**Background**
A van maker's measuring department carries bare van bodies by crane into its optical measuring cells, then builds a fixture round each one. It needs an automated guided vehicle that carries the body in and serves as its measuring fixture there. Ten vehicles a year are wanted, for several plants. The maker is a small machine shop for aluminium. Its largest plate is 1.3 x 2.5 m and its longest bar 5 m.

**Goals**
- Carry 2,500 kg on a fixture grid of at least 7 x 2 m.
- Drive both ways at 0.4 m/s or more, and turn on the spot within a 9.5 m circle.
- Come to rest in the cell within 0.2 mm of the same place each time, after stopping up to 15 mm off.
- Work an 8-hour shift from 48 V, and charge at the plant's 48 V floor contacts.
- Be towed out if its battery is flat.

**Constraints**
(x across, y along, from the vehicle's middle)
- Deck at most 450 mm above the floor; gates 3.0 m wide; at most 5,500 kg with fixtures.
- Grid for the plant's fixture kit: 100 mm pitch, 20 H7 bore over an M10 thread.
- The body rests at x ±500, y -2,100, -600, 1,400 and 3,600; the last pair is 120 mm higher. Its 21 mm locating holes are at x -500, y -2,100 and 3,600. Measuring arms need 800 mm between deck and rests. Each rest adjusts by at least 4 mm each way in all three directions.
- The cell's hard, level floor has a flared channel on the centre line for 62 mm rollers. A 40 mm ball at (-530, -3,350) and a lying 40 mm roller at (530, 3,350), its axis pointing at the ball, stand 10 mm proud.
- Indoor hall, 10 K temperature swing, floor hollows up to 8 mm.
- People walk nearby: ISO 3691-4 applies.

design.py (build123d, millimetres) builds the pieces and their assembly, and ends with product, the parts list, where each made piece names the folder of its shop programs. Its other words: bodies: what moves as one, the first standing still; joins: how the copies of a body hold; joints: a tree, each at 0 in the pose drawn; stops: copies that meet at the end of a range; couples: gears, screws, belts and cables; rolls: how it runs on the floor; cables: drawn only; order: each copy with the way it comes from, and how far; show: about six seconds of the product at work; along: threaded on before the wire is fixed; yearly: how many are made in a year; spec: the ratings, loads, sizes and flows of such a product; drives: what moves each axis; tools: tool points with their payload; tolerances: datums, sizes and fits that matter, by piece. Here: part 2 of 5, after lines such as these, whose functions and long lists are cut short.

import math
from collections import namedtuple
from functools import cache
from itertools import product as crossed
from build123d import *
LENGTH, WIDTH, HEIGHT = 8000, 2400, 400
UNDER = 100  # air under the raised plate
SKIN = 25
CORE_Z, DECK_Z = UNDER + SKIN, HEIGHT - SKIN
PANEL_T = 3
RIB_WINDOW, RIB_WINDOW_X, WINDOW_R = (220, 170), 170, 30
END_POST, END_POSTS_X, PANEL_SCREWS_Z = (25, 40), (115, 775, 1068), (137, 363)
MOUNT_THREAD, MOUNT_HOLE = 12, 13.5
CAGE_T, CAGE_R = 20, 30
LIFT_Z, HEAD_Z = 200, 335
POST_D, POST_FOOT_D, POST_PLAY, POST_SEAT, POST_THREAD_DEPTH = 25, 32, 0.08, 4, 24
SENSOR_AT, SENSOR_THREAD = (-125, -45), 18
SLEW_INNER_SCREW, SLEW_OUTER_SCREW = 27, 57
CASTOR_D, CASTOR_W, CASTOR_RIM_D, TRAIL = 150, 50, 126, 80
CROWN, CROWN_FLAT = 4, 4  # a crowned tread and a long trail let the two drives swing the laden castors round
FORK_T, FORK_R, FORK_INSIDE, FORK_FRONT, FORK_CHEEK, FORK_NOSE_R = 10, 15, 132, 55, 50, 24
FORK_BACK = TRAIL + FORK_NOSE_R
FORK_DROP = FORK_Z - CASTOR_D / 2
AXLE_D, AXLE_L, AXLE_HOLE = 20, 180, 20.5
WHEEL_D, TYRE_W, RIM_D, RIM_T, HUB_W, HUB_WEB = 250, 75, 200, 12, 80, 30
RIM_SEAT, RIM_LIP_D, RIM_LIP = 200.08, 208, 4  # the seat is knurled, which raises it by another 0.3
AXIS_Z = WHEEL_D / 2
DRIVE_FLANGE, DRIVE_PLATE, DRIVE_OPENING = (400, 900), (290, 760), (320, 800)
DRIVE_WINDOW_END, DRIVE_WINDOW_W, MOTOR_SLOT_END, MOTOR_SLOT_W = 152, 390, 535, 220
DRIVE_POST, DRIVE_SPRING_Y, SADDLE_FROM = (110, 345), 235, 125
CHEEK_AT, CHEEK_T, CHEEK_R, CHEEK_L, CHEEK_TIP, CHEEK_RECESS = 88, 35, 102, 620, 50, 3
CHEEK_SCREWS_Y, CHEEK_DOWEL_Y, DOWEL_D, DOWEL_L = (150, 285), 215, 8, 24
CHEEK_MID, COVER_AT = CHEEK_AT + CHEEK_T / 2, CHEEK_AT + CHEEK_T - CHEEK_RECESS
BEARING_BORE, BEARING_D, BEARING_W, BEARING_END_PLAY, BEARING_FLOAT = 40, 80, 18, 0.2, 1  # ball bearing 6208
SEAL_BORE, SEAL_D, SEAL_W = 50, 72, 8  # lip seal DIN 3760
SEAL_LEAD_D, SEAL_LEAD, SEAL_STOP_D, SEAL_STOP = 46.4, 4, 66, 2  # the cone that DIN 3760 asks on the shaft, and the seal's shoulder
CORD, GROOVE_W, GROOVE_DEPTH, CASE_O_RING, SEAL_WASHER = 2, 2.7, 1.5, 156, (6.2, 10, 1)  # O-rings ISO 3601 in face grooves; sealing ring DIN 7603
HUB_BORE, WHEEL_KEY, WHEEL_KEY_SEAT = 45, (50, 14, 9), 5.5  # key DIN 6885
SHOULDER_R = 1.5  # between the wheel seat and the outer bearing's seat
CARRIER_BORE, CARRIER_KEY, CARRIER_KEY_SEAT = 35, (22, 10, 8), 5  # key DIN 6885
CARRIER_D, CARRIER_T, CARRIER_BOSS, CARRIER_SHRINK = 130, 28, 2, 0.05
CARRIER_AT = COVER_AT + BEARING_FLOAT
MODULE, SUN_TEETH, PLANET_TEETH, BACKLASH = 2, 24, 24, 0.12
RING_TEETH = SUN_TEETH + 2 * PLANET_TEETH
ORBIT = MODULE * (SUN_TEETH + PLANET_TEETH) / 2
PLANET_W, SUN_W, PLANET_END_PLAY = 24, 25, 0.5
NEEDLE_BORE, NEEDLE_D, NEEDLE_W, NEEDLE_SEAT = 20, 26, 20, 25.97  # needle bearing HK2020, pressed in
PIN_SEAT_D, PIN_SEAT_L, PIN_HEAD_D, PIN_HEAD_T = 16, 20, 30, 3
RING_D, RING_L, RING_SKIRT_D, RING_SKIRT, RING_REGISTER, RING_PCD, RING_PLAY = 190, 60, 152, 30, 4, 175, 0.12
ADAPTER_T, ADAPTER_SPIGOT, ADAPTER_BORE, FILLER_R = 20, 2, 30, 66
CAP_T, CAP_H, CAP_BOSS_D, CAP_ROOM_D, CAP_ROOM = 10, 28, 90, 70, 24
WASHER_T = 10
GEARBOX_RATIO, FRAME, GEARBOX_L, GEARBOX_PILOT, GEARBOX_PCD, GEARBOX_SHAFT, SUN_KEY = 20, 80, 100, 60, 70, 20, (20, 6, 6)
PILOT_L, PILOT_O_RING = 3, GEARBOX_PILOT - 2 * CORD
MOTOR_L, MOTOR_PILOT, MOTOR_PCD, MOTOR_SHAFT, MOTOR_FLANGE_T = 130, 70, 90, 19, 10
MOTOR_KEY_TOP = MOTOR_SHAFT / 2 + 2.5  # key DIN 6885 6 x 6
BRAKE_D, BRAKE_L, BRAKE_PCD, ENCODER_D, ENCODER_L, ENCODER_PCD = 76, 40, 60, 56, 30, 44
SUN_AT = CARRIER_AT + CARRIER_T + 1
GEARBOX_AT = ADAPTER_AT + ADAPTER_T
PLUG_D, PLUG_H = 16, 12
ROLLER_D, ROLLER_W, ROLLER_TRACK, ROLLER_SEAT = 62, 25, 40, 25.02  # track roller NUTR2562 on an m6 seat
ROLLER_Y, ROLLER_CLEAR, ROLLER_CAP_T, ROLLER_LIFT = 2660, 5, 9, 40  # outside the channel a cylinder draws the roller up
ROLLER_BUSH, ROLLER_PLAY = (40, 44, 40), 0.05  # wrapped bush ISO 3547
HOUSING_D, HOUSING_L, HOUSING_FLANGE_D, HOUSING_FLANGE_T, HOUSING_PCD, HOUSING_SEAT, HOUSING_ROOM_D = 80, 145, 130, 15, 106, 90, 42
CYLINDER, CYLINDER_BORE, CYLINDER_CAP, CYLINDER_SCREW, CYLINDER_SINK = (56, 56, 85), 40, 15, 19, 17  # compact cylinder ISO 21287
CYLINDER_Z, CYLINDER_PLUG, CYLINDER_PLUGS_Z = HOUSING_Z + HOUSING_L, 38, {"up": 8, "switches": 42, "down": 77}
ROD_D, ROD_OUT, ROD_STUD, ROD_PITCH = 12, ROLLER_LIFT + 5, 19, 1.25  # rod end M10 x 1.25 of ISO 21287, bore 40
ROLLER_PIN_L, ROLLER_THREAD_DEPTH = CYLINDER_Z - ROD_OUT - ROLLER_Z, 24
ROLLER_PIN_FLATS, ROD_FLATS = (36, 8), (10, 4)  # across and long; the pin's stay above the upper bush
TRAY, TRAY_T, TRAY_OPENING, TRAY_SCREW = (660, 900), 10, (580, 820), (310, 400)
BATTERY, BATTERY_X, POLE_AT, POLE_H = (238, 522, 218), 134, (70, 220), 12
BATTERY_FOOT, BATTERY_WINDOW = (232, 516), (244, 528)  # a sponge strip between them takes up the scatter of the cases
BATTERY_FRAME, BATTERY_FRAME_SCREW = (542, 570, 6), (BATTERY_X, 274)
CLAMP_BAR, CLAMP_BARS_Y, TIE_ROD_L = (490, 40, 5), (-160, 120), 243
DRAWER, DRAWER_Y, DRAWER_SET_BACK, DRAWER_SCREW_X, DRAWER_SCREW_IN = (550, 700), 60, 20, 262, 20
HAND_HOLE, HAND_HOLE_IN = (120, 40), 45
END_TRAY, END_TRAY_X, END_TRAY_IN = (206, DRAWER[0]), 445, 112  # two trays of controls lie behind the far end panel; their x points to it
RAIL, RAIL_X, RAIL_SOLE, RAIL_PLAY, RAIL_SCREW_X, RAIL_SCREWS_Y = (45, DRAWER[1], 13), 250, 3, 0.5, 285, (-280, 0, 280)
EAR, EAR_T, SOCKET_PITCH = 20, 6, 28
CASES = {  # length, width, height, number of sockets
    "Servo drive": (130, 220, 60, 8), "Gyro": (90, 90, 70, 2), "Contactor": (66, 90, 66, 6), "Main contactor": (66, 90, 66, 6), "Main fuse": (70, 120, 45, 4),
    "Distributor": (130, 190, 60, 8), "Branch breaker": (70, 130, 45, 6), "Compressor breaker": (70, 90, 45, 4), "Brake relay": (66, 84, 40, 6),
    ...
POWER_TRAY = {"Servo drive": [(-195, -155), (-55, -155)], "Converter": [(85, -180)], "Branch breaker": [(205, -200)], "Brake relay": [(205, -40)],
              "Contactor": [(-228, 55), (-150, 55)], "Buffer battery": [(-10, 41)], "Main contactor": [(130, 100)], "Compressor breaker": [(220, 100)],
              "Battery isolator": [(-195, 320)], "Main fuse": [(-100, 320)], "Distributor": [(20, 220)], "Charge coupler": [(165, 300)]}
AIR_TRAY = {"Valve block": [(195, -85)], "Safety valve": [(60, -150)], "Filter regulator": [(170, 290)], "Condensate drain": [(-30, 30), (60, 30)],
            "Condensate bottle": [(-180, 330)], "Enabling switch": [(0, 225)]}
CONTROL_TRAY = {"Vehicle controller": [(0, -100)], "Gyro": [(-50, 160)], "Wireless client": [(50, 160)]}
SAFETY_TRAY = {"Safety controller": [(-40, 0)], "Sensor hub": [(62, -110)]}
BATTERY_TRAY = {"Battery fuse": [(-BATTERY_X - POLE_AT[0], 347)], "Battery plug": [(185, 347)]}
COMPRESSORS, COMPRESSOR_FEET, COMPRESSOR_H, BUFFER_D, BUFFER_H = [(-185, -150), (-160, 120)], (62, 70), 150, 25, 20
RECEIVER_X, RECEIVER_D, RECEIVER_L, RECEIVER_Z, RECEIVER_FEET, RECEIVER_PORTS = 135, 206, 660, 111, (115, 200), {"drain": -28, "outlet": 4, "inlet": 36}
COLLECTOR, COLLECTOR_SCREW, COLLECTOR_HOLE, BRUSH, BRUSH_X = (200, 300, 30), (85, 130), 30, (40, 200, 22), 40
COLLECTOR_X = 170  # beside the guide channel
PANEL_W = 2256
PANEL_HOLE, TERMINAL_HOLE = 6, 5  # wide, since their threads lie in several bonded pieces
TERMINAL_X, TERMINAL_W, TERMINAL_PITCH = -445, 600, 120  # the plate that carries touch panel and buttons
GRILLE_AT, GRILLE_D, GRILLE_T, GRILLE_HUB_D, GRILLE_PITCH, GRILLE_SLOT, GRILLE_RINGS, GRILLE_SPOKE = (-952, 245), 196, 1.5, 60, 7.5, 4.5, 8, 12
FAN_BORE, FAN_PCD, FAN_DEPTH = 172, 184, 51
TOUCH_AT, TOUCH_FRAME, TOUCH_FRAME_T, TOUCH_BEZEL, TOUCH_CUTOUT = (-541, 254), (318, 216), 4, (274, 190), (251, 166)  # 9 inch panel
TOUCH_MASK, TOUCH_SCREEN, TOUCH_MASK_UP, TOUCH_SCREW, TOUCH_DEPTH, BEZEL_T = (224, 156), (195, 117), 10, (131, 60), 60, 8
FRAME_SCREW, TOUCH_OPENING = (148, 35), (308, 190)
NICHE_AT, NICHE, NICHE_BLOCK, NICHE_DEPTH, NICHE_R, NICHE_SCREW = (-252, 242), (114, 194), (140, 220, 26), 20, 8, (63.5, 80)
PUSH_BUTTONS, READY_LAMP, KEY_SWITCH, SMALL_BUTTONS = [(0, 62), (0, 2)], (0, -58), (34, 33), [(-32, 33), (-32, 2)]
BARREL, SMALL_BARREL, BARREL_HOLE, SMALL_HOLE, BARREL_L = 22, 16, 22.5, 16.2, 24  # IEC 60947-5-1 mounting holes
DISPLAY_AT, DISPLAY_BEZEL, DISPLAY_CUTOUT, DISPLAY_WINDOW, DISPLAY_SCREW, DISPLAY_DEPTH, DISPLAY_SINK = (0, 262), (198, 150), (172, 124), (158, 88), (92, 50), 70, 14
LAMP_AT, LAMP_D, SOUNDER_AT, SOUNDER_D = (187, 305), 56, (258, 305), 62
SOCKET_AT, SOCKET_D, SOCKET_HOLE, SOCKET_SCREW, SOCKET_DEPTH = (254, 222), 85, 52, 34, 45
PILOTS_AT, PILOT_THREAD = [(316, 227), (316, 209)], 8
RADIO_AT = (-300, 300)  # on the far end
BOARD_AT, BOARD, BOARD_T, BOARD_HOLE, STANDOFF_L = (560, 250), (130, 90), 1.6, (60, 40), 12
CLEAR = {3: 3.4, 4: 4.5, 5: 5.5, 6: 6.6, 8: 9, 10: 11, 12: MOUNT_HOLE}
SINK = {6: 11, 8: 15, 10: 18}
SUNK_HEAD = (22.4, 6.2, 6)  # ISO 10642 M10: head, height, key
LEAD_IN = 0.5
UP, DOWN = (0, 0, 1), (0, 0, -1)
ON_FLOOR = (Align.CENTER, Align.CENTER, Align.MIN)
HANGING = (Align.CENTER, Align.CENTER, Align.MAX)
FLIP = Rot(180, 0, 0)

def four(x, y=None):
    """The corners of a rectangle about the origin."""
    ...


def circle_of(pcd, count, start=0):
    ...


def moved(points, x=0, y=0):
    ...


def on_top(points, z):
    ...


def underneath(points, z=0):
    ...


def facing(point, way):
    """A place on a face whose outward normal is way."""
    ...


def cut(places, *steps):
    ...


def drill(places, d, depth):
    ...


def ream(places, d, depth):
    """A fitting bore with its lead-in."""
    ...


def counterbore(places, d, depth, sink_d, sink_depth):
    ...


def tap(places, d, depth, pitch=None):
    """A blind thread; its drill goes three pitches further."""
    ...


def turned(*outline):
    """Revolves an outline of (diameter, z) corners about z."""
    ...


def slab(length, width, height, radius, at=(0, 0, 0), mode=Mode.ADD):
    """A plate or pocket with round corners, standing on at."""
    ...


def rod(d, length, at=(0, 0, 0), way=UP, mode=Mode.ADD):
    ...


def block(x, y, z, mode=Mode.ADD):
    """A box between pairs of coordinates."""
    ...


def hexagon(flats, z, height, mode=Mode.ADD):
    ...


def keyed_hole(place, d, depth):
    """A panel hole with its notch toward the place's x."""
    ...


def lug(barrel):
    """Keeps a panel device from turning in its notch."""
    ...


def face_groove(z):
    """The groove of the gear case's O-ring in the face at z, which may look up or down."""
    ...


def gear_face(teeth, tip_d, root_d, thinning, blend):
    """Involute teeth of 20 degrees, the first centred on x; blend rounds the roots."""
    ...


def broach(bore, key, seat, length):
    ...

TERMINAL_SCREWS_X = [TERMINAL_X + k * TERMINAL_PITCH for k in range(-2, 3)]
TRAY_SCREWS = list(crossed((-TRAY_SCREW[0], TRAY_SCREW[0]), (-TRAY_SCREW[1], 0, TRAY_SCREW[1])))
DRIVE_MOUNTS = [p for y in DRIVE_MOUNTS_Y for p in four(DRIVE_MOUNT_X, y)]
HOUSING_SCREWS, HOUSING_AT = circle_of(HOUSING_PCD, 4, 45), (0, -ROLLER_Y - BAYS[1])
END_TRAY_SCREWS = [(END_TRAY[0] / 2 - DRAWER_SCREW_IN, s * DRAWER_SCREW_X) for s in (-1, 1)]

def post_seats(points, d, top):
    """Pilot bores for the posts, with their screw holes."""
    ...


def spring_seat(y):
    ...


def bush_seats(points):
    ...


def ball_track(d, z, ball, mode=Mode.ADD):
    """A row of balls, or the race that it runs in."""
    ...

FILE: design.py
def fork_side():
    """The fork seen along its axle: y along the plate, 0 at its top face."""
    with BuildSketch() as side:
        with BuildLine():
            Polyline((-FORK_BACK, -FORK_CHEEK), (-FORK_BACK, 0), (FORK_FRONT, 0), (FORK_FRONT, -FORK_CHEEK))
            reach = math.hypot(FORK_FRONT + TRAIL, FORK_DROP - FORK_CHEEK)
            touch = math.atan2(FORK_DROP - FORK_CHEEK, FORK_FRONT + TRAIL) - math.acos(FORK_NOSE_R / reach)
            nose = (FORK_NOSE_R * math.cos(touch) - TRAIL, FORK_NOSE_R * math.sin(touch) - FORK_DROP)
            Line((FORK_FRONT, -FORK_CHEEK), nose)
            ThreePointArc(nose, (-TRAIL, -FORK_DROP - FORK_NOSE_R), (-FORK_BACK, -FORK_DROP))
            Line((-FORK_BACK, -FORK_DROP), (-FORK_BACK, -FORK_CHEEK))
        make_face()
    return side.sketch


def make_castor_fork():
    outside, deep, side = FORK_INSIDE + 2 * FORK_T, FORK_DROP + FORK_NOSE_R + 10, fork_side()
    with BuildPart() as fork:
        with BuildSketch(Plane.XZ):
            with Locations((0, -deep)):
                RectangleRounded(outside, 2 * deep, FORK_R + FORK_T)
                RectangleRounded(FORK_INSIDE, 2 * (deep - FORK_T), FORK_R, mode=Mode.SUBTRACT)
        extrude(amount=FORK_BACK + 10, both=True)
        extrude(Plane.YZ * side, outside, both=True, mode=Mode.INTERSECT)
        drill(on_top(four(SLEW_INNER_SCREW), 0), CLEAR[8], FORK_T)
        drill([facing((outside / 2, -TRAIL, -FORK_DROP), (1, 0, 0))], AXLE_HOLE, outside)
    return fork.part


def make_castor_bearings():
    """Spacer sleeve and the inner rings of a wheel's two ball bearings."""
    with BuildPart() as core:
        turned((AXLE_D + 0.1, -FORK_INSIDE / 4), (31, -FORK_INSIDE / 4), (31, FORK_INSIDE / 4), (AXLE_D + 0.1, FORK_INSIDE / 4))
        for s in (-1, 1):
            ball_track(34, s * (CASTOR_W / 2 - 7), 8)
    return core.part


def make_castor_wheel():
    half = CASTOR_W / 2
    with BuildPart() as wheel:
        side = [(32, half), (62, half), (70, 8), (CASTOR_RIM_D - 22, 8), (CASTOR_RIM_D - 14, half), (CASTOR_RIM_D, half)]
        turned(*side, *((d, -z) for d, z in side[::-1]))
        for s in (-1, 1):
            ball_track(34, s * (half - 7), 8.1, Mode.SUBTRACT)
    return wheel.part


def make_castor_tyre():
    half, rim, tread = CASTOR_W / 2, CASTOR_RIM_D / 2, CASTOR_D / 2
    with BuildPart() as band:
        with BuildSketch(Plane.XZ):
            with BuildLine():
                Polyline((tread - CROWN, -half), (rim, -half), (rim, half), (tread - CROWN, half))
                Line((tread, -CROWN_FLAT / 2), (tread, CROWN_FLAT / 2))
                for s in (-1, 1):
                    TangentArc((tread, s * CROWN_FLAT / 2), (tread - CROWN, s * half), tangent=(0, s))
            make_face()
        revolve(axis=Axis.Z)
    return band.part


def make_castor_axle():
    with BuildPart() as bolt:
        turned((0, 0), (AXLE_D, 0), (AXLE_D, 1 - AXLE_L), (AXLE_D - 2, -AXLE_L), (0, -AXLE_L))
        hexagon(30, 0, 12.5)
    return bolt.part


# ======== Drive
def make_drive_flange():
    with BuildPart() as flange:
        slab(*DRIVE_FLANGE, CAGE_T, CAGE_R / 2)
        slab(DRIVE_FLANGE[0], DRIVE_WINDOW_W, CAGE_T, WINDOW_R, (DRIVE_WINDOW_END - DRIVE_FLANGE[0] / 2, 0, 0), Mode.SUBTRACT)
        drill(underneath(DRIVE_MOUNTS), MOUNT_HOLE, CAGE_T)
        post_seats(four(*DRIVE_POST), POST_FOOT_D, True)
    return flange.part


def make_drive_head_plate():
    with BuildPart() as plate:
        slab(*DRIVE_PLATE, CAGE_T, CAGE_R)
        post_seats(four(*DRIVE_POST), POST_D, False)
        for s in (-1, 1):
            spring_seat(s * DRIVE_SPRING_Y)
        drill(underneath(moved([SENSOR_AT], 0, DRIVE_SPRING_Y)), SENSOR_THREAD, CAGE_T)
    return plate.part


SADDLE_SCREWS = list(crossed((-CHEEK_MID, CHEEK_MID), CHEEK_SCREWS_Y))
SADDLE_DOWELS = [(-CHEEK_MID, CHEEK_DOWEL_Y), (CHEEK_MID, CHEEK_DOWEL_Y)]
SADDLE_BUSHES = [(-DRIVE_POST[0], DRIVE_POST[1]), DRIVE_POST]


def make_drive_lift_plate():
    with BuildPart() as plate:
        slab(DRIVE_PLATE[0], DRIVE_PLATE[1] / 2 - SADDLE_FROM, CAGE_T, CAGE_R / 2, (0, (DRIVE_PLATE[1] / 2 + SADDLE_FROM) / 2, 0))
        bush_seats(SADDLE_BUSHES)
        ream(underneath(SADDLE_DOWELS), DOWEL_D, CAGE_T)
        drill(underneath([*SADDLE_SCREWS, (0, DRIVE_SPRING_Y)]), MOUNT_HOLE, CAGE_T)
    return plate.part


def make_drive_cheek():
    """About the wheel axis; z = 0 is the side toward the wheels."""
    top, seat = LIFT_Z - AXIS_Z, CHEEK_T - CHEEK_RECESS
    with BuildPart() as cheek:
        with BuildSketch():
            Polygon((-CHEEK_L / 2, top), (-CHEEK_L / 2, top - CHEEK_TIP), (0, -top), (CHEEK_L / 2, top - CHEEK_TIP), (CHEEK_L / 2, top), align=None)
            Circle(CHEEK_R)
            fillet(vertices().filter_by_position(Axis.X, -CHEEK_R, CHEEK_R), 12)
        extrude(amount=CHEEK_T)
        shoulder = CHEEK_RECESS + BEARING_W + BEARING_END_PLAY
        cut([Pos(0, 0, CHEEK_T)], (RING_D, 0), (RING_D, CHEEK_RECESS), (BEARING_D + 2 * LEAD_IN, CHEEK_RECESS), (BEARING_D, CHEEK_RECESS + LEAD_IN),
            (BEARING_D, shoulder), (SEAL_D + 2 * LEAD_IN, shoulder), (SEAL_D, shoulder + LEAD_IN), (SEAL_D, CHEEK_T - SEAL_STOP), (SEAL_STOP_D, CHEEK_T - SEAL_STOP), (SEAL_STOP_D, CHEEK_T))
        face_groove(seat)
        tap(on_top(circle_of(RING_PCD, 6), seat), 8, 22)
        tap([facing((s * y, top, CHEEK_T / 2), (0, 1, 0)) for y in CHEEK_SCREWS_Y for s in (-1, 1)], MOUNT_THREAD, 24)
        drill([facing((s * CHEEK_DOWEL_Y, top, CHEEK_T / 2), (0, 1, 0)) for s in (-1, 1)], DOWEL_D, DOWEL_L / 2 + 2)
    return cheek.part


def shaft_steps():
    """Diameter and end of each seat, from the gear's end; z = 0 lies between the wheels."""
    return [(CARRIER_BORE + CARRIER_SHRINK, -CARRIER_AT), (BEARING_BORE + 0.01, BEARING_W - CARRIER_AT), (SEAL_BORE, -HUB_WEB), (HUB_BORE - 0.03, HUB_WEB - 1), (BEARING_BORE + 0.01, COVER_AT - 1)]


SHAFT_FROM = -CARRIER_AT - CARRIER_T
SHAFT_KEYS = [(WHEEL_KEY, HUB_BORE / 2 - WHEEL_KEY_SEAT, 0), (CARRIER_KEY, CARRIER_BORE / 2 - CARRIER_KEY_SEAT, -CARRIER_AT - CARRIER_T / 2)]


def make_wheel_shaft():
    (d1, z1), (d2, z2), (d3, z3), (d4, z4), (d5, z5) = shaft_steps()
    with BuildPart() as shaft:
        turned((0, SHAFT_FROM), (d1 - 2, SHAFT_FROM), (d1, SHAFT_FROM + 1), (d1, z1), (d2 - 1, z1), (d2, z1 + 0.5), (d2, z2), (SEAL_LEAD_D, z2), (d3, z2 + SEAL_LEAD), (d3, z3),
               (d4, z3), (d4, z4 - 0.5), (d4 - 1, z4), (d5, z4), (d5, z5 - 1), (d5 - 2, z5), (0, z5))
        fillet(edges().filter_by_position(Axis.Z, z4, z4).sort_by(SortBy.RADIUS)[0], SHOULDER_R)
        tap([Pos(0, 0, z5)], MOUNT_THREAD, 28)
        for key, floor, z in SHAFT_KEYS:
            with BuildSketch(Plane((floor, 0, z), x_dir=UP, z_dir=(1, 0, 0))):
                SlotOverall(key[0], key[1])
            extrude(amount=key[2], mode=Mode.SUBTRACT)
    return shaft.part


def parallel_key(size):
    with BuildPart() as key:
        with BuildSketch():
            SlotOverall(size[0], size[1])
        extrude(amount=size[2])
    return key.part


def make_wheel_key():
    return parallel_key(WHEEL_KEY)


def make_carrier_key():
    return parallel_key(CARRIER_KEY)


def make_wheel_hub():
    rim, inside = RIM_SEAT, RIM_D - 2 * RIM_T
    with BuildPart() as hub:
        turned((HUB_BORE + 2, 0), (RIM_LIP_D - 2, 0), (RIM_LIP_D, 1), (RIM_LIP_D, RIM_LIP), (rim, RIM_LIP), (rim, HUB_W - 1), (rim - 2, HUB_W), (inside, HUB_W), (inside, HUB_WEB),
               (HUB_BORE + 2, HUB_WEB), (HUB_BORE, HUB_WEB - 1), (HUB_BORE, 1))
        broach(HUB_BORE, WHEEL_KEY, WHEEL_KEY_SEAT, HUB_WEB)
    return hub.part


def make_drive_tyre():
    with BuildPart() as band:
        turned((RIM_D, -TYRE_W / 2), (WHEEL_D, -TYRE_W / 2), (WHEEL_D, TYRE_W / 2), (RIM_D, TYRE_W / 2))
        fillet(edges().filter_by(GeomType.CIRCLE).group_by(SortBy.RADIUS)[-1], 5)
    return band.part


def make_wheel_spacer():
    length, bore = COVER_AT - BEARING_W - HUB_WEB, BEARING_BORE + 0.1
    with BuildPart() as spacer:
        turned((bore + 1, 0), (SEAL_BORE - 1, 0), (SEAL_BORE, 1), (SEAL_BORE, length - SEAL_LEAD), (SEAL_LEAD_D, length), (bore + 1, length), (bore, length - 0.5), (bore, 0.5))
    return spacer.part


def make_shaft_end_plate():
    with BuildPart() as washer:
        rod(SEAL_BORE, WASHER_T)
        drill([FLIP], MOUNT_HOLE, WASHER_T)
    return washer.part


def make_bearing_inner_ring():
    with BuildPart() as ring:
        turned((BEARING_BORE, 0), (53, 0), (53, BEARING_W), (BEARING_BORE, BEARING_W))
        ball_track((BEARING_BORE + BEARING_D) / 2, BEARING_W / 2, 12)
    return ring.part


def make_bearing_outer_ring():
    with BuildPart() as ring:
        turned((67, 0), (BEARING_D, 0), (BEARING_D, BEARING_W), (67, BEARING_W))
        ball_track((BEARING_BORE + BEARING_D) / 2, BEARING_W / 2, 12.1, Mode.SUBTRACT)
    return ring.part


def make_lip_seal():
    with BuildPart() as seal:
        turned((SEAL_BORE + 2, 0), (SEAL_D, 0), (SEAL_D, SEAL_W), (SEAL_D - 4, SEAL_W), (SEAL_D - 4, 2), (SEAL_BORE + 6, 2), (SEAL_BORE + 4, SEAL_W - 1), (SEAL_BORE, SEAL_W - 2), (SEAL_BORE, SEAL_W - 3))
    return seal.part


RING_SCREWS = circle_of(RING_PCD, 6, 30)


def make_bearing_cap():
    outside = RING_D - 0.1
    with BuildPart() as cap:
        turned((CAP_ROOM_D, 0), (outside - 1, 0), (outside, LEAD_IN), (outside, CAP_T), (CAP_BOSS_D, CAP_T), (CAP_BOSS_D, CAP_H - 2), (CAP_BOSS_D - 4, CAP_H), (0, CAP_H), (0, CAP_ROOM), (CAP_ROOM_D, CAP_ROOM))
        drill(underneath(RING_SCREWS), CLEAR[8], CAP_T)
    return cap.part


PLANETS = circle_of(2 * ORBIT, 3)


def make_planet_carrier():
    with BuildPart() as carrier:
        turned((CARRIER_BORE + 1, 0), (SEAL_BORE, 0), (SEAL_BORE, CARRIER_BOSS), (CARRIER_D, CARRIER_BOSS), (CARRIER_D, CARRIER_T), (CARRIER_BORE, CARRIER_T), (CARRIER_BORE, LEAD_IN))
        broach(CARRIER_BORE, CARRIER_KEY, CARRIER_KEY_SEAT, CARRIER_T)
        ream(on_top(PLANETS, CARRIER_T), PIN_SEAT_D, CARRIER_T)
        drill(on_top(circle_of(2 * ORBIT, 3, 60), CARRIER_T), 8, CARRIER_T)  # threads for a puller
    return carrier.part


PIN_JOURNAL = PLANET_W + 2 * PLANET_END_PLAY
PIN_DIAMETERS = (round(PIN_SEAT_D + 0.04, 2), round(NEEDLE_BORE - 0.03, 2))


def make_planet_pin():
    seat, journal = PIN_DIAMETERS
    with BuildPart() as pin:
        turned((0, -PIN_SEAT_L), (seat - 2, -PIN_SEAT_L), (seat, 1 - PIN_SEAT_L), (seat, 0), (journal - 1, 0), (journal, LEAD_IN), (journal, PIN_JOURNAL), (PIN_HEAD_D, PIN_JOURNAL),
               (PIN_HEAD_D, PIN_JOURNAL + PIN_HEAD_T), (0, PIN_JOURNAL + PIN_HEAD_T))
    return pin.part


def spur_face(teeth):
    return gear_face(teeth, MODULE * (teeth + 2), MODULE * (teeth - 2.5), BACKLASH, 0.45 * MODULE)


def make_planet_gear():
    teeth = spur_face(PLANET_TEETH)
    with BuildPart() as gear:
        extrude(teeth, PLANET_W, UP)
        ream([Pos(0, 0, PLANET_W)], NEEDLE_SEAT, PLANET_W)
    return gear.part


def make_needle_bearing():
    with BuildPart() as bearing:
        turned((NEEDLE_BORE, 0), (NEEDLE_D, 0), (NEEDLE_D, NEEDLE_W), (NEEDLE_BORE, NEEDLE_W))
    return bearing.part


SUN_KEY_SEAT = 3.5


def make_sun_gear():
    teeth = spur_face(SUN_TEETH)
    with BuildPart() as gear:
        extrude(teeth, SUN_W, UP)
        ream([Pos(0, 0, SUN_W)], GEARBOX_SHAFT, SUN_W)
        broach(GEARBOX_SHAFT, SUN_KEY, SUN_KEY_SEAT, SUN_W)
    return gear.part


RING_TIP_D = MODULE * (RING_TEETH - 1.8)


def ring_gaps():
    """The opening of the ring gear: a tooth of the ring lies on x."""
    return gear_face(RING_TEETH, MODULE * (RING_TEETH + 2.5), RING_TIP_D, -BACKLASH, 0).rotate(Axis.Z, 180 / RING_TEETH)


def make_ring_gear():
    outside, gaps = RING_D - RING_PLAY, ring_gaps()
    with BuildPart() as ring:
        turned((RING_SKIRT_D, 0), (outside - 1, 0), (outside, LEAD_IN), (outside, RING_L), (RING_SKIRT_D, RING_L), (RING_SKIRT_D, RING_L - RING_REGISTER),
               (RING_TIP_D - 2, RING_L - RING_REGISTER), (RING_TIP_D - 2, RING_SKIRT), (RING_SKIRT_D, RING_SKIRT))
        extrude(gaps, RING_L, UP, mode=Mode.SUBTRACT)
        drill(underneath(RING_SCREWS), CLEAR[8], RING_L)
    return ring.part


GEARBOX_SCREWS, MOTOR_SCREWS = circle_of(GEARBOX_PCD, 4, 45), circle_of(MOTOR_PCD, 4, 45)
BRAKE_SCREWS, ENCODER_SCREWS = circle_of(BRAKE_PCD, 3, 60), circle_of(ENCODER_PCD, 2, 90)


PLUGS = circle_of(2 * FILLER_R, 2)  # the breather, which also fills, above; the drain below
PILOT_SEAT, SPIGOT_D = PILOT_L + GROOVE_DEPTH, RING_SKIRT_D - RING_PLAY
ADAPTER_OUTLINE = [(ADAPTER_BORE, -ADAPTER_SPIGOT), (SPIGOT_D - 1, -ADAPTER_SPIGOT), (SPIGOT_D, LEAD_IN - ADAPTER_SPIGOT), (SPIGOT_D, 0), (RING_D, 0), (RING_D, ADAPTER_T),
                   (GEARBOX_PILOT + 1, ADAPTER_T), (GEARBOX_PILOT, ADAPTER_T - LEAD_IN), (GEARBOX_PILOT, ADAPTER_T - PILOT_SEAT), (ADAPTER_BORE, ADAPTER_T - PILOT_SEAT)]


def make_gearbox_adapter():
    """An O-ring lies in its face toward the ring gear, and another under the gearbox's pilot."""
    with BuildPart() as adapter:
        turned(*ADAPTER_OUTLINE)
        face_groove(0)
        drill(underneath(RING_SCREWS), CLEAR[8], ADAPTER_T)
        counterbore(underneath(GEARBOX_SCREWS, -ADAPTER_SPIGOT), CLEAR[6], ADAPTER_T + ADAPTER_SPIGOT, SINK[6], ADAPTER_T / 2 + ADAPTER_SPIGOT + SEAL_WASHER[2])
        drill(on_top(PLUGS, ADAPTER_T), 10, ADAPTER_T + ADAPTER_SPIGOT)
    return adapter.part


def make_drain_plug():
    with BuildPart() as plug:
        turned((0, -8), (10, -8), (10, 0), (14, 0), (14, 3), (0, 3))
        hexagon(5, -2, 5, Mode.SUBTRACT)
    return plug.part


def make_breather_plug():
    with BuildPart() as plug:
        turned((0, -8), (10, -8), (10, 0), (14, 0), (14, 6), (9, 6), (9, 8), (13, 8), (13, 14), (0, 14))
        hexagon(14, 1, 5)
    return plug.part


def make_gearbox_housing():
    with BuildPart() as housing:
        turned((0, -PILOT_L), (GEARBOX_PILOT - 0.04, -PILOT_L), (GEARBOX_PILOT - 0.04, 0), (FRAME, 0), (FRAME, GEARBOX_L - 15), (0, GEARBOX_L - 15))
        slab(FRAME, FRAME, 15, 4, (0, 0, GEARBOX_L - 15))
        cut([Pos(0, 0, GEARBOX_L)], (MOTOR_PILOT, 0), (MOTOR_PILOT, 4), (36.1, 4), (36.1, 36), (62, 36), (62, GEARBOX_L - 20), (25.1, GEARBOX_L - 20), (25.1, GEARBOX_L + 3))
        drill(underneath(GEARBOX_SCREWS), 6, 14)
        drill(on_top(MOTOR_SCREWS, GEARBOX_L), 6, 15)
    return housing.part


def make_gearbox_output():
    tip, shoulder = SUN_AT + 1 - GEARBOX_AT, SUN_AT + SUN_W - GEARBOX_AT
    with BuildPart() as output:
        turned((0, tip), (GEARBOX_SHAFT - 1, tip), (GEARBOX_SHAFT + 0.02, tip + LEAD_IN), (GEARBOX_SHAFT + 0.02, shoulder), (25, shoulder), (25, 20.1), (58, 20.1), (58, 50), (14.1, 50), (14.1, 30), (0, 30))
        with BuildSketch(Plane((0, 0, (tip + shoulder) / 2), x_dir=UP, z_dir=(1, 0, 0))):
            SlotOverall(SUN_KEY[0], SUN_KEY[1])
        extrude(amount=GEARBOX_SHAFT / 2 - SUN_KEY_SEAT + SUN_KEY[2])
    return output.part


def make_gearbox_input():
    with BuildPart() as hub:
        turned((0, 30.1), (14, 30.1), (14, 50.1), (44, 50.1), (44, GEARBOX_L - 36.1), (36, GEARBOX_L - 36.1), (36, GEARBOX_L - 6), (MOTOR_SHAFT + 1, GEARBOX_L - 6), (MOTOR_SHAFT, GEARBOX_L - 6.5),
               (MOTOR_SHAFT, GEARBOX_L - 34), (0, GEARBOX_L - 34))
        block((0, MOTOR_KEY_TOP + 0.3), (-3, 3), (GEARBOX_L - 34, GEARBOX_L), Mode.SUBTRACT)
    return hub.part


STATOR = (46, 72, 22, 108)  # bore, outside, from, to
LEAD_X = FRAME / 2 + PLUG_H


def make_motor_housing():
    with BuildPart() as housing:
        slab(FRAME, FRAME, MOTOR_L, 4)
        for x, y in four(FRAME / 2):
            slab(28, 28, MOTOR_L, 5, (x, y, MOTOR_FLANGE_T), Mode.SUBTRACT)
        rod(MOTOR_PILOT - 0.04, 3, way=DOWN)
        rod(26, PLUG_H, (FRAME / 2, 0, MOTOR_L / 2), (1, 0, 0))
        cut([Pos(0, 0, MOTOR_L)], (15.1, 0), (15.1, 14), (STATOR[1], 14), (STATOR[1], MOTOR_L - 14), (20.1, MOTOR_L - 14), (20.1, MOTOR_L + 3))
        drill(underneath(MOTOR_SCREWS), CLEAR[6], MOTOR_FLANGE_T)
        drill(on_top(BRAKE_SCREWS, MOTOR_L), 4, 10)
    return housing.part


def make_motor_stator():
    bore, outside, start, end = STATOR
    with BuildPart() as stator:
        turned((bore, start), (bore + 4, start - 6), (outside - 6, start - 6), (outside, start), (outside, end), (outside - 6, end + 6), (bore + 4, end + 6), (bore, end))
    return stator.part


def make_motor_rotor():
    bore, _, start, end = STATOR
    tail = MOTOR_L + BRAKE_L + 18
    with BuildPart() as rotor:
        turned((0, -32), (MOTOR_SHAFT - 1, -32), (MOTOR_SHAFT - 0.02, -31.5), (MOTOR_SHAFT - 0.02, -3), (20, -3), (20, 14.1), (26, 14.1), (26, start), (bore - 1.5, start), (bore - 1.5, end), (22, end), (22, MOTOR_L - 14.1),
               (15, MOTOR_L - 14.1), (15, MOTOR_L + BRAKE_L - 5), (8, MOTOR_L + BRAKE_L - 5), (8, tail), (0, tail))
        with BuildSketch(Plane((0, 0, -19), x_dir=UP, z_dir=(1, 0, 0))):
            SlotOverall(22, 6)
        extrude(amount=MOTOR_KEY_TOP)
    return rotor.part


def make_motor_brake():
    with BuildPart() as brake:
        turned((15.2, 0), (BRAKE_D, 0), (BRAKE_D, 5), (BRAKE_D - 6, 5), (BRAKE_D - 6, 11), (BRAKE_D, 11), (BRAKE_D, BRAKE_L - 2), (BRAKE_D - 4, BRAKE_L), (15.2, BRAKE_L))
        rod(PLUG_D, LEAD_X - 30, (30, 0, BRAKE_L / 2 + 4), (1, 0, 0))
        counterbore(on_top(BRAKE_SCREWS, BRAKE_L), CLEAR[4], BRAKE_L, 8, 8)
        drill(on_top(ENCODER_SCREWS, BRAKE_L), 3, 8)
    return brake.part


def make_motor_encoder():
    with BuildPart() as encoder:
        turned((8.2, 0), (ENCODER_D, 0), (ENCODER_D, ENCODER_L - 3), (ENCODER_D - 6, ENCODER_L), (0, ENCODER_L), (0, 20), (8.2, 20))
        rod(PLUG_D, LEAD_X - 20, (20, 0, ENCODER_L / 2), (1, 0, 0))
        counterbore(on_top(ENCODER_SCREWS, ENCODER_L), CLEAR[3], ENCODER_L, 6.5, 6)
    return encoder.part


# ======== Guide rollers
ROLLER_SHANK_D = ROLLER_BUSH[0] - ROLLER_PLAY
CYLINDER_SCREWS = four(CYLINDER_SCREW)[::3]


def spanner_flats(across, z):
    """Two flats between a pair of heights; they look along x."""
    for s in (-1, 1):
        block((s * across / 2, s * across), (-across, across), z, Mode.SUBTRACT)


def make_roller_pin():
    """z = 0 is the roller's lower face; the seat ends short of it, so that the cap clamps the roller against the shoulder."""
    across, length = ROLLER_PIN_FLATS
    with BuildPart() as pin:
        turned((0, LEAD_IN), (ROLLER_SEAT - 2, LEAD_IN), (ROLLER_SEAT, LEAD_IN + 1), (ROLLER_SEAT, ROLLER_W), (ROLLER_SHANK_D - 2, ROLLER_W), (ROLLER_SHANK_D, ROLLER_W + 1),
               (ROLLER_SHANK_D, ROLLER_PIN_L - 1), (ROLLER_SHANK_D - 2, ROLLER_PIN_L), (0, ROLLER_PIN_L))
        tap([Pos(0, 0, LEAD_IN) * FLIP], 10, ROLLER_THREAD_DEPTH)
        tap([Pos(0, 0, ROLLER_PIN_L)], 10, ROLLER_THREAD_DEPTH, ROD_PITCH)
        spanner_flats(across, (ROLLER_PIN_L - length, ROLLER_PIN_L))
    return pin.part


def make_roller_cap():
    """Tapered, so that it rides up on to a low edge."""
    head, _, _ = SUNK_HEAD
    with BuildPart() as cap:
        turned((head, 0), (head + 4, 0), (ROLLER_TRACK - 1, ROLLER_CAP_T - 3), (ROLLER_TRACK - 1, ROLLER_CAP_T), (CLEAR[10], ROLLER_CAP_T), (CLEAR[10], (head - CLEAR[10]) / 2))
    return cap.part


def make_roller_housing():
    """Bolted under the floor skin; two bushes guide the pin, and the cylinder stands on top."""
    pilot, seat = HOUSING_D - 0.1, ROLLER_BUSH[1]
    with BuildPart() as housing:
        turned((seat + 2, 0), (HOUSING_FLANGE_D - 2, 0), (HOUSING_FLANGE_D, 1), (HOUSING_FLANGE_D, HOUSING_FLANGE_T), (pilot, HOUSING_FLANGE_T), (pilot, HOUSING_L - 1), (pilot - 2, HOUSING_L),
               (HOUSING_ROOM_D, HOUSING_L), (HOUSING_ROOM_D, HOUSING_SEAT), (seat, HOUSING_SEAT), (seat, 1))
        drill(underneath(HOUSING_SCREWS), MOUNT_HOLE, HOUSING_FLANGE_T)
        tap(on_top(CYLINDER_SCREWS, HOUSING_L), 5, 14)
    return housing.part


def make_roller_bush():
    bore, outside, length = ROLLER_BUSH
    with BuildPart() as bush:
        turned((bore, 0), (outside, 0), (outside, length), (bore, length))
    return bush.part


def make_roller_cylinder():
    """Double acting: air at the lower port draws the roller up, and at the upper port drives it down; between them is the plug of its end switches."""
    height = CYLINDER[2]
    with BuildPart() as body:
        slab(*CYLINDER, 8)
        for z in CYLINDER_PLUGS_Z.values():
            rod(12, CYLINDER_PLUG, (0, 0, z), (0, 1, 0))
        cut([FLIP], (ROD_D + 0.1, 0), (ROD_D + 0.1, CYLINDER_CAP), (CYLINDER_BORE, CYLINDER_CAP), (CYLINDER_BORE, height - CYLINDER_CAP))
        counterbore(on_top(CYLINDER_SCREWS, height), CLEAR[5], height, 9.5, CYLINDER_SINK)
    return body.part


def make_roller_piston():
    top, piston = CYLINDER[2] - CYLINDER_CAP - ROLLER_LIFT, CYLINDER_BORE - 0.1
    across, length = ROD_FLATS
    with BuildPart() as part:
        turned((0, -ROD_OUT - ROD_STUD), (10, -ROD_OUT - ROD_STUD), (10, -ROD_OUT), (ROD_D, -ROD_OUT), (ROD_D, CYLINDER_CAP), (piston, CYLINDER_CAP), (piston, top), (0, top))
        spanner_flats(across, (-ROD_OUT, length - ROD_OUT))
    return part.part

def make_roller_inner_ring():
    with BuildPart() as ring:
        turned((POST_D, 0), (ROLLER_TRACK - 1, 0), (ROLLER_TRACK - 1, ROLLER_W), (POST_D, ROLLER_W))
        ball_track(ROLLER_TRACK, ROLLER_W / 2, 8)
    return ring.part


def make_guide_roller():
    with BuildPart() as roller:
        turned((ROLLER_TRACK + 1, 0.5), (ROLLER_D - 2, 0.5), (ROLLER_D, 1.5), (ROLLER_D, ROLLER_W - 1.5), (ROLLER_D - 2, ROLLER_W - 0.5), (ROLLER_TRACK + 1, ROLLER_W - 0.5))
        ball_track(ROLLER_TRACK, ROLLER_W / 2, 8.1, Mode.SUBTRACT)
    return roller.part


# ======== Trays
def case_screws(name):
    length, width = CASES[name][:2]
    x, y = length / 2 - 15, (width + EAR) / 2
    return four(x, y) if length > 100 else [(0, -y), (0, y)]


def case_sockets(name):
    """The tips of a unit's sockets: its left row first, then its right row."""
    length, width, height, count = CASES[name]
    if count == 2:
        return [(0, s * width / 4, height + PLUG_H) for s in (-1, 1)]
    rows = count // 2
    pitch = max(SOCKET_PITCH, (width - 40) / rows)
    return [(s * (length / 2 - 16), (k - (rows - 1) / 2) * pitch, height + PLUG_H) for s in (-1, 1) for k in range(rows)]


def case(name):
    """A bought unit: foot plate with ears, housing, plugs on top."""
    length, width, height, _ = CASES[name]
    slab(length, width + 2 * EAR, EAR_T, 6)
    slab(length, width, height, 6)
    drill(underneath(case_screws(name)), CLEAR[6], EAR_T)
    with Locations(*case_sockets(name)):
        Cylinder(PLUG_D / 2, PLUG_H, align=HANGING)


def cooling_fins(name):
    length, width, height, _ = CASES[name]
    with Locations((0, 0, height)):
        with GridLocations(10, 1, (length - 60) // 10, 1):
            Box(6, width, height / 3, align=HANGING, mode=Mode.SUBTRACT)


def finned_case(name):
    with BuildPart() as unit:
        case(name)
        cooling_fins(name)
    return unit.part


def plain_case(name):
    with BuildPart() as unit:
        case(name)
    return unit.part


def make_servo_drive():
    return finned_case("Servo drive")


def make_converter():
    return finned_case("Converter")


def make_vehicle_controller():
    return finned_case("Vehicle controller")


def make_gyro():
    return plain_case("Gyro")


def make_main_fuse():
    return plain_case("Main fuse")


def make_sensor_hub():
    return plain_case("Sensor hub")


def make_wireless_client():
    return plain_case("Wireless client")


def make_battery_fuse():
    return plain_case("Battery fuse")


def make_battery_plug():
    return plain_case("Battery plug")


def make_branch_breaker():
    return plain_case("Branch breaker")


def make_compressor_breaker():
    return plain_case("Compressor breaker")


def make_brake_relay():
    return plain_case("Brake relay")


def make_buffer_battery():
    return plain_case("Buffer battery")


def make_condensate_drain():
    return plain_case("Condensate drain")


def make_condensate_bottle():
    with BuildPart() as unit:
        case("Condensate bottle")
        rod(30, PLUG_H, (0, 0, CASES["Condensate bottle"][2]))  # vented cap
    return unit.part


def make_enabling_switch():
    """The grip lies in its holder; its coiled lead is left out."""
    _, width, height, _ = CASES["Enabling switch"]
    with BuildPart() as unit:
        case("Enabling switch")
        rod(44, width - 20, (0, 10 - width / 2, height + 16), (0, 1, 0))
        slab(18, 70, 42, 6, (0, 0, height))  # trigger
    return unit.part


def make_safety_valve():
    return plain_case("Safety valve")


def make_charge_coupler():
    return finned_case("Charge coupler")


def make_battery_isolator():
    height = CASES["Battery isolator"][2]
    with BuildPart() as unit:
        case("Battery isolator")
        rod(40, 10, (0, 0, height))
        slab(12, 56, 24, 4, (0, 0, height))
    return unit.part


def contactor(name):
    with BuildPart() as unit:
        case(name)
        slab(4, CASES[name][1] - 10, PLUG_H + 4, 1.5, (0, 0, CASES[name][2]))
    return unit.part


def make_contactor():
    return contactor("Contactor")


def make_main_contactor():
    return contactor("Main contactor")


def sliced_case(name, slices):
    """A unit built from like modules, with the joints between them."""
    length, width, height, _ = CASES[name]
    with BuildPart() as unit:
        case(name)
        with Locations((0, 0, height)):
            with GridLocations(1, (width - 20) / slices, 1, slices):
                Box(length - 56, (width - 20) / slices - 4, 8, align=ON_FLOOR)
    return unit.part


def make_distributor():
    return sliced_case("Distributor", 6)


def make_safety_controller():
    return sliced_case("Safety controller", 8)


def make_valve_block():
    return sliced_case("Valve block", 7)


def make_filter_regulator():
    _, width, height, _ = CASES["Filter regulator"]
    with BuildPart() as unit:
        case("Filter regulator")
        rod(30, 30, (0, 0, height))
        rod(40, 14, (0, width / 2 - 2, height - 28), (0, 1, 0))  # gauge
    return unit.part


def floor_tray(threads, holes=()):
    with BuildPart() as plate:
        slab(*TRAY, TRAY_T, WINDOW_R / 2)
        drill(underneath(TRAY_SCREWS), MOUNT_HOLE, TRAY_T)
        drill(underneath(threads), 6, TRAY_T)
        if holes:
            drill(underneath(holes), COLLECTOR_HOLE, TRAY_T)
    return plate.part


def unit_screws(layout):
    return [p for name, places in layout.items() for at in places for p in moved(case_screws(name), *at)]


BUFFERS = [p for at in COMPRESSORS for p in moved(four(*COMPRESSOR_FEET), *at)]
RECEIVER_SCREWS = [p for s in (-1, 1) for p in moved(four(*RECEIVER_FEET), s * RECEIVER_X)]


def make_receiver_tray():
    return floor_tray(RECEIVER_SCREWS)


TIE_RODS = [(0, y) for y in CLAMP_BARS_Y]
DRAWER_FRONT = DRAWER_Y + DRAWER[1] / 2
DRAWER_SCREWS = [(s * DRAWER_SCREW_X, DRAWER_FRONT - DRAWER_SCREW_IN) for s in (-1, 1)]


def drawer(threads):
    """Held by two screws just behind its door, and drawn by its hand hole on to a pallet truck."""
    slab(*DRAWER, TRAY_T, 10, (0, DRAWER_Y, 0))
    slab(*HAND_HOLE, TRAY_T, 15, (0, DRAWER_FRONT - HAND_HOLE_IN, 0), Mode.SUBTRACT)
    drill(underneath(DRAWER_SCREWS), CLEAR[8], TRAY_T)
    drill(underneath(threads), 6, TRAY_T)


def make_battery_tray():
    with BuildPart() as plate:
        drawer(four(*BATTERY_FRAME_SCREW) + unit_screws(BATTERY_TRAY))
        drill(underneath(TIE_RODS), 8, TRAY_T)
    return plate.part


def make_power_tray():
    with BuildPart() as plate:
        drawer(unit_screws(POWER_TRAY))
    return plate.part


def make_compressor_tray():
    with BuildPart() as plate:
        drawer(unit_screws(AIR_TRAY) + BUFFERS)
    return plate.part


def end_tray(layout):
    """Slides in between two end posts, and is held by two screws just behind the panel."""
    with BuildPart() as plate:
        slab(*END_TRAY, TRAY_T, 10)
        drill(underneath(END_TRAY_SCREWS), CLEAR[8], TRAY_T)
        drill(underneath(unit_screws(layout)), 6, TRAY_T)
    return plate.part


def make_control_tray():
    return end_tray(CONTROL_TRAY)


def make_safety_tray():
    return end_tray(SAFETY_TRAY)


RAIL_LIP_X = DRAWER[0] / 2 + RAIL_PLAY
RAIL_SCREWS = [(RAIL_SCREW_X, y) for y in RAIL_SCREWS_Y]


def make_drawer_rail():
    """About the middle of the drawer; both ends are alike, so that it serves on either side."""
    width, length, height = RAIL
    with BuildPart() as rail:
        block((RAIL_X, RAIL_X + width), (-length / 2, length / 2), (0, height))
        block((0, RAIL_LIP_X), (-length, length), (RAIL_SOLE, height), Mode.SUBTRACT)
        drill(underneath(RAIL_SCREWS + [(DRAWER_SCREW_X, s * (length / 2 - DRAWER_SCREW_IN)) for s in (-1, 1)]), CLEAR[8], height)
    return rail.part


def make_battery_frame():
    """Keeps two batteries from sliding on their tray."""
    thickness = BATTERY_FRAME[2]
    with BuildPart() as frame:
        slab(*BATTERY_FRAME, 15)
        for s in (-1, 1):
            slab(*BATTERY_WINDOW, thickness, 10, (s * BATTERY_X, 0, 0), Mode.SUBTRACT)
        drill(underneath(TIE_RODS), CLEAR[8], thickness)
        drill(underneath(four(*BATTERY_FRAME_SCREW)), CLEAR[6], thickness)
    return frame.part


def make_battery_liner():
    with BuildPart() as liner:
        slab(*BATTERY_WINDOW, BATTERY_FRAME[2], 10)
        slab(*BATTERY_FOOT, BATTERY_FRAME[2], 10, mode=Mode.SUBTRACT)
    return liner.part


def make_charging_tray():
    return floor_tray(moved(four(*COLLECTOR_SCREW), COLLECTOR_X), holes=[(COLLECTOR_X, 0)])


def make_battery():
    length, width, height = BATTERY
    with BuildPart() as battery:
        slab(*BATTERY_FOOT, height, 10)
        slab(length, width, 30, 12, (0, 0, height - 30))
        for s in (-1, 1):
            rod(24, POLE_H, (s * POLE_AT[0], POLE_AT[1], height))
        with Locations((0, -20, height)):
            with GridLocations(70, 120, 3, 2):
                Cylinder(14, 2, align=HANGING, mode=Mode.SUBTRACT)
    return battery.part


def make_clamp_bar():
    with BuildPart() as bar:
        slab(*CLAMP_BAR, 5)
        drill([FLIP], CLEAR[8], CLAMP_BAR[2])
    return bar.part


def make_tie_rod():
    with BuildPart() as tie:
        rod(8, TIE_ROD_L, way=DOWN)
    return tie.part


def make_compressor():
    """Twin-head oil-free compressor: the motor lies between its two crankcases."""
    with BuildPart() as unit:
        slab(2 * COMPRESSOR_FEET[0] + 24, 2 * COMPRESSOR_FEET[1] + 24, EAR_T, 10)
        block((-30, 30), (-60, 60), (0, 20))
        rod(96, 130, (0, -65, 60), (0, 1, 0))
        for s in (-1, 1):
            rod(104, 60, (0, s * 60, 60), (0, s, 0))
            rod(50, 70, (0, s * 90, 60))
            for k in range(4):
                slab(76, 58, 3, 10, (0, s * 90, 108 + 7 * k))
            rod(PLUG_D, COMPRESSOR_H - 120, (0, s * 90, 120))
        rod(PLUG_D, 25, (0, 0, 100))
        drill(underneath(four(*COMPRESSOR_FEET)), CLEAR[6], EAR_T)
    return unit.part


def make_rubber_buffer():
    with BuildPart() as buffer:
        turned((0, -8), (6, -8), (6, 0), (BUFFER_D, 0), (BUFFER_D, 3), (BUFFER_D - 4, BUFFER_H / 2), (BUFFER_D, BUFFER_H - 3), (BUFFER_D, BUFFER_H), (0, BUFFER_H))
        drill([Pos(0, 0, BUFFER_H)], 6, 11)
    return buffer.part


def make_air_receiver():
    with BuildPart() as vessel:
        rod(RECEIVER_D, RECEIVER_L, (0, -RECEIVER_L / 2, RECEIVER_Z), (0, 1, 0))
        fillet(edges().filter_by(GeomType.CIRCLE), 55)
        for s in (-1, 1):
            slab(2 * RECEIVER_FEET[0] + 22, 40, EAR_T, 6, (0, s * RECEIVER_FEET[1], 0))
            block((-70, 70), (s * RECEIVER_FEET[1] - 3, s * RECEIVER_FEET[1] + 3), (0, 50))
        for z in RECEIVER_PORTS.values():
            rod(20, PLUG_H + 5, (0, 5 - RECEIVER_L / 2, RECEIVER_Z + z), (0, -1, 0))
        rod(20, 35, (0, 150, RECEIVER_Z + RECEIVER_D / 2 - 5))  # safety valve
        with BuildSketch(Plane.XY.offset(RECEIVER_Z)):
            RectangleRounded(RECEIVER_D - 6, RECEIVER_L - 6, 52)
            split(bisect_by=Plane.YZ)
        revolve(axis=Axis((0, 0, RECEIVER_Z), (0, 1, 0)), mode=Mode.SUBTRACT)
        drain_z = RECEIVER_Z + RECEIVER_PORTS["drain"]  # the pressure drives the water up a dip tube from the lowest point
        rod(8, 80, (0, -RECEIVER_L / 2, drain_z), (0, 1, 0))
        rod(6, RECEIVER_D / 2 + RECEIVER_PORTS["drain"] - 5, (0, 72 - RECEIVER_L / 2, drain_z), DOWN)
        drill(underneath(four(*RECEIVER_FEET)), CLEAR[6], EAR_T)
    return vessel.part


def make_charging_collector():
    with BuildPart() as holder:
        slab(*COLLECTOR[:2], EAR_T, 8)
        slab(COLLECTOR[0] - 50, *COLLECTOR[1:], 8)
        rod(24, TRAY_T + PLUG_H, way=DOWN)
        drill(underneath(four(*COLLECTOR_SCREW)), CLEAR[6], EAR_T)
    return holder.part


def make_charging_brush():
    with BuildPart() as brush:
        Box(*BRUSH, align=ON_FLOOR)
        chamfer(edges().group_by(Axis.Z)[-1].filter_by(Axis.X), 12)
    return brush.part


# ======== End faces
PANEL_SCREWS = [(s * x, z) for x in END_POSTS_X for s in (-1, 1) for z in PANEL_SCREWS_Z]
TERMINAL_SCREWS = list(crossed(TERMINAL_SCREWS_X, (UNDER + SKIN / 2, DECK_Z + SKIN / 2)))
FAN_SCREWS = circle_of(FAN_PCD, 4, 45)


def panel_blank():
    """What both ends have; x and y as on the end face, z outward."""
    block((-PANEL_W / 2, PANEL_W / 2), (UNDER, DECK_Z), (0, PANEL_T))
    drill(underneath(PANEL_SCREWS), PANEL_HOLE, PANEL_T)
    drill(underneath([GRILLE_AT]), FAN_BORE, PANEL_T)
    drill(underneath(moved(FAN_SCREWS, *GRILLE_AT)), CLEAR[4], PANEL_T)
    drill(underneath([LAMP_AT]), BARREL_HOLE, PANEL_T)
    drill(underneath(moved(four(*BOARD_HOLE), *BOARD_AT)), 4.2, PANEL_T)


def make_front_panel():
    with BuildPart() as panel:
        panel_blank()
        for size, at in ((TOUCH_OPENING, TOUCH_AT), ((NICHE_BLOCK[0] + 4, NICHE_BLOCK[1] + 4), NICHE_AT), (DISPLAY_CUTOUT, DISPLAY_AT)):
            slab(*size, PANEL_T, 4, (*at, 0), Mode.SUBTRACT)
        drill(underneath(TERMINAL_SCREWS[::2]), TERMINAL_HOLE, PANEL_T)
        screws = moved(four(*DISPLAY_SCREW), *DISPLAY_AT) + moved(circle_of(2 * SOCKET_SCREW, 2), *SOCKET_AT)
        drill(underneath(screws), CLEAR[4], PANEL_T)
        drill(underneath([SOUNDER_AT]), BARREL_HOLE, PANEL_T)
        drill(underneath([SOCKET_AT]), SOCKET_HOLE, PANEL_T)
        drill(underneath(PILOTS_AT), PILOT_THREAD, PANEL_T)
    return panel.part


def make_terminal_plate():
    """Lies over the front panel and the deck's edge, and comes off with touch panel and buttons."""
    with BuildPart() as plate:
        slab(TERMINAL_W, HEIGHT - UNDER, PANEL_T, 2, (TERMINAL_X, (UNDER + HEIGHT) / 2, 0))
        for size, radius, at in ((TOUCH_CUTOUT, 2, TOUCH_AT), (NICHE, NICHE_R, NICHE_AT)):
            slab(*size, PANEL_T, radius, (*at, 0), Mode.SUBTRACT)
        drill(underneath(TERMINAL_SCREWS), TERMINAL_HOLE, PANEL_T)
        drill(underneath(moved(four(*TOUCH_SCREW), *TOUCH_AT) + moved(four(*NICHE_SCREW), *NICHE_AT)), CLEAR[4], PANEL_T)
        drill(underneath(moved(four(*FRAME_SCREW), *TOUCH_AT)), 4, PANEL_T)
    return plate.part


def make_rear_panel():
    with BuildPart() as panel:
        panel_blank()
        drill(underneath([RADIO_AT]), BARREL_HOLE, PANEL_T)
    return panel.part


def make_fan_grille():
    with BuildPart() as grille:
        with BuildSketch():
            Circle(GRILLE_D / 2)
            for ring in range(GRILLE_RINGS):
                r = (GRILLE_HUB_D + GRILLE_SLOT) / 2 + ring * GRILLE_PITCH
                half = 45 - math.degrees((GRILLE_SPOKE + GRILLE_SLOT) / 2 / r)
                for quarter in range(4):
                    SlotArc(Edge.make_circle(r, start_angle=90 * quarter - half, end_angle=90 * quarter + half), GRILLE_SLOT, mode=Mode.SUBTRACT)
            with Locations(*FAN_SCREWS):
                Circle(CLEAR[4] / 2, mode=Mode.SUBTRACT)
        extrude(amount=GRILLE_T)
    return grille.part


def make_fan():
    with BuildPart() as fan:
        turned((FAN_BORE, 0), (GRILLE_D, 0), (GRILLE_D, -12), (FAN_BORE + 6, -12), (FAN_BORE + 6, -FAN_DEPTH), (FAN_BORE, -FAN_DEPTH))
        rod(GRILLE_HUB_D + 10, FAN_DEPTH - 4, (0, 0, -FAN_DEPTH))
        for k in range(7):
            with Locations(Rot(0, 0, k * 360 / 7) * Pos(55, 0, -24) * Rot(40, 0, 0)):
                Box(56, 40, 2)
        for k in range(3):
            with Locations(Rot(0, 0, k * 120) * Pos(60, 0, 2 - FAN_DEPTH)):
                Box(55, 8, 3)
        drill(on_top(FAN_SCREWS, 0), 4, 12)
    return fan.part


def make_touch_panel_frame():
    with BuildPart() as frame:
        slab(*TOUCH_FRAME, TOUCH_FRAME_T, 12)
        slab(*TOUCH_CUTOUT, TOUCH_FRAME_T, 2, mode=Mode.SUBTRACT)
        drill(underneath(four(*TOUCH_SCREW) + four(*FRAME_SCREW)), CLEAR[4], TOUCH_FRAME_T)
    return frame.part


def make_touch_panel():
    with BuildPart() as panel:
        slab(*TOUCH_BEZEL, BEZEL_T, 4)
        chamfer(edges().group_by(Axis.Z)[-1], 1.5)
        slab(TOUCH_CUTOUT[0] - 2, TOUCH_CUTOUT[1] - 2, TOUCH_DEPTH, 3, (0, 0, -TOUCH_DEPTH))
        rod(PLUG_D, PLUG_H, (0, 0, -TOUCH_DEPTH), DOWN)
        slab(*TOUCH_MASK, 2, 2, (0, TOUCH_MASK_UP, BEZEL_T - 2), Mode.SUBTRACT)
        drill(underneath(four(*TOUCH_SCREW)), 4, BEZEL_T - 1.6)
    return panel.part


def make_screen_surround():
    with BuildPart() as surround:
        slab(*TOUCH_MASK, 2, 2, (0, TOUCH_MASK_UP, 0))
        slab(*(v + 2.4 for v in TOUCH_SCREEN), 2, 2, mode=Mode.SUBTRACT)
    return surround.part


def make_touch_screen():
    with BuildPart() as screen:
        slab(*TOUCH_SCREEN, 1.5, 1)
    return screen.part


def make_button_niche():
    with BuildPart() as niche:
        slab(*NICHE_BLOCK, 5, (0, 0, -NICHE_BLOCK[2]))
        slab(*NICHE, NICHE_DEPTH, NICHE_R, (0, 0, -NICHE_DEPTH), Mode.SUBTRACT)
        floor = NICHE_BLOCK[2] - NICHE_DEPTH
        drill(on_top([*PUSH_BUTTONS, READY_LAMP], -NICHE_DEPTH), BARREL_HOLE, floor)
        drill(on_top(SMALL_BUTTONS, -NICHE_DEPTH), SMALL_HOLE, floor)
        keyed_hole(Pos(*KEY_SWITCH, -NICHE_DEPTH), SMALL_HOLE, floor)
        tap(on_top(four(*NICHE_SCREW), 0), 4, 11)
    return niche.part


def panel_device(barrel, *head):
    """A threaded barrel behind the panel, and a head of (diameter, height) corners before it."""
    with BuildPart() as device:
        turned((0, -BARREL_L), (barrel, -BARREL_L), (barrel, 0), *head, (0, head[-1][1]))
    return device.part


def make_push_button():
    return panel_device(BARREL, (30, 0), (30, 8), (27, 10), (23, 10), (23, 8.5))


def make_ready_lamp():
    return panel_device(BARREL, (30, 0), (30, 7), (25, 11), (14, 13))


def make_small_button():
    return panel_device(SMALL_BARREL, (21, 0), (21, 5), (17, 6), (17, 8))


def make_key_switch():
    with BuildPart() as switch:
        add(panel_device(SMALL_BARREL, (22, 0), (22, 6), (18, 9)))
        lug(SMALL_BARREL)
        block((-1, 1), (-4, 4), (3, 9), Mode.SUBTRACT)
    return switch.part


def make_pilot_lamp():
    return panel_device(PILOT_THREAD, (11, 0), (11, 2), (6, 5))


def make_warning_lamp():
    with BuildPart() as lamp:
        add(panel_device(BARREL, (LAMP_D, 0), (LAMP_D, 30)))
        fillet(edges().group_by(Axis.Z)[-1], 18)
    return lamp.part


def make_sounder():
    return panel_device(BARREL, (SOUNDER_D, 0), (SOUNDER_D, 12), (SOUNDER_D - 8, 17), (44, 17), (44, 15), (36, 15), (36, 17), (26, 17), (26, 15), (18, 15), (18, 17))


def make_wireless_antenna():
    return panel_device(BARREL, (80, 0), (80, 10), (66, 20), (30, 24))
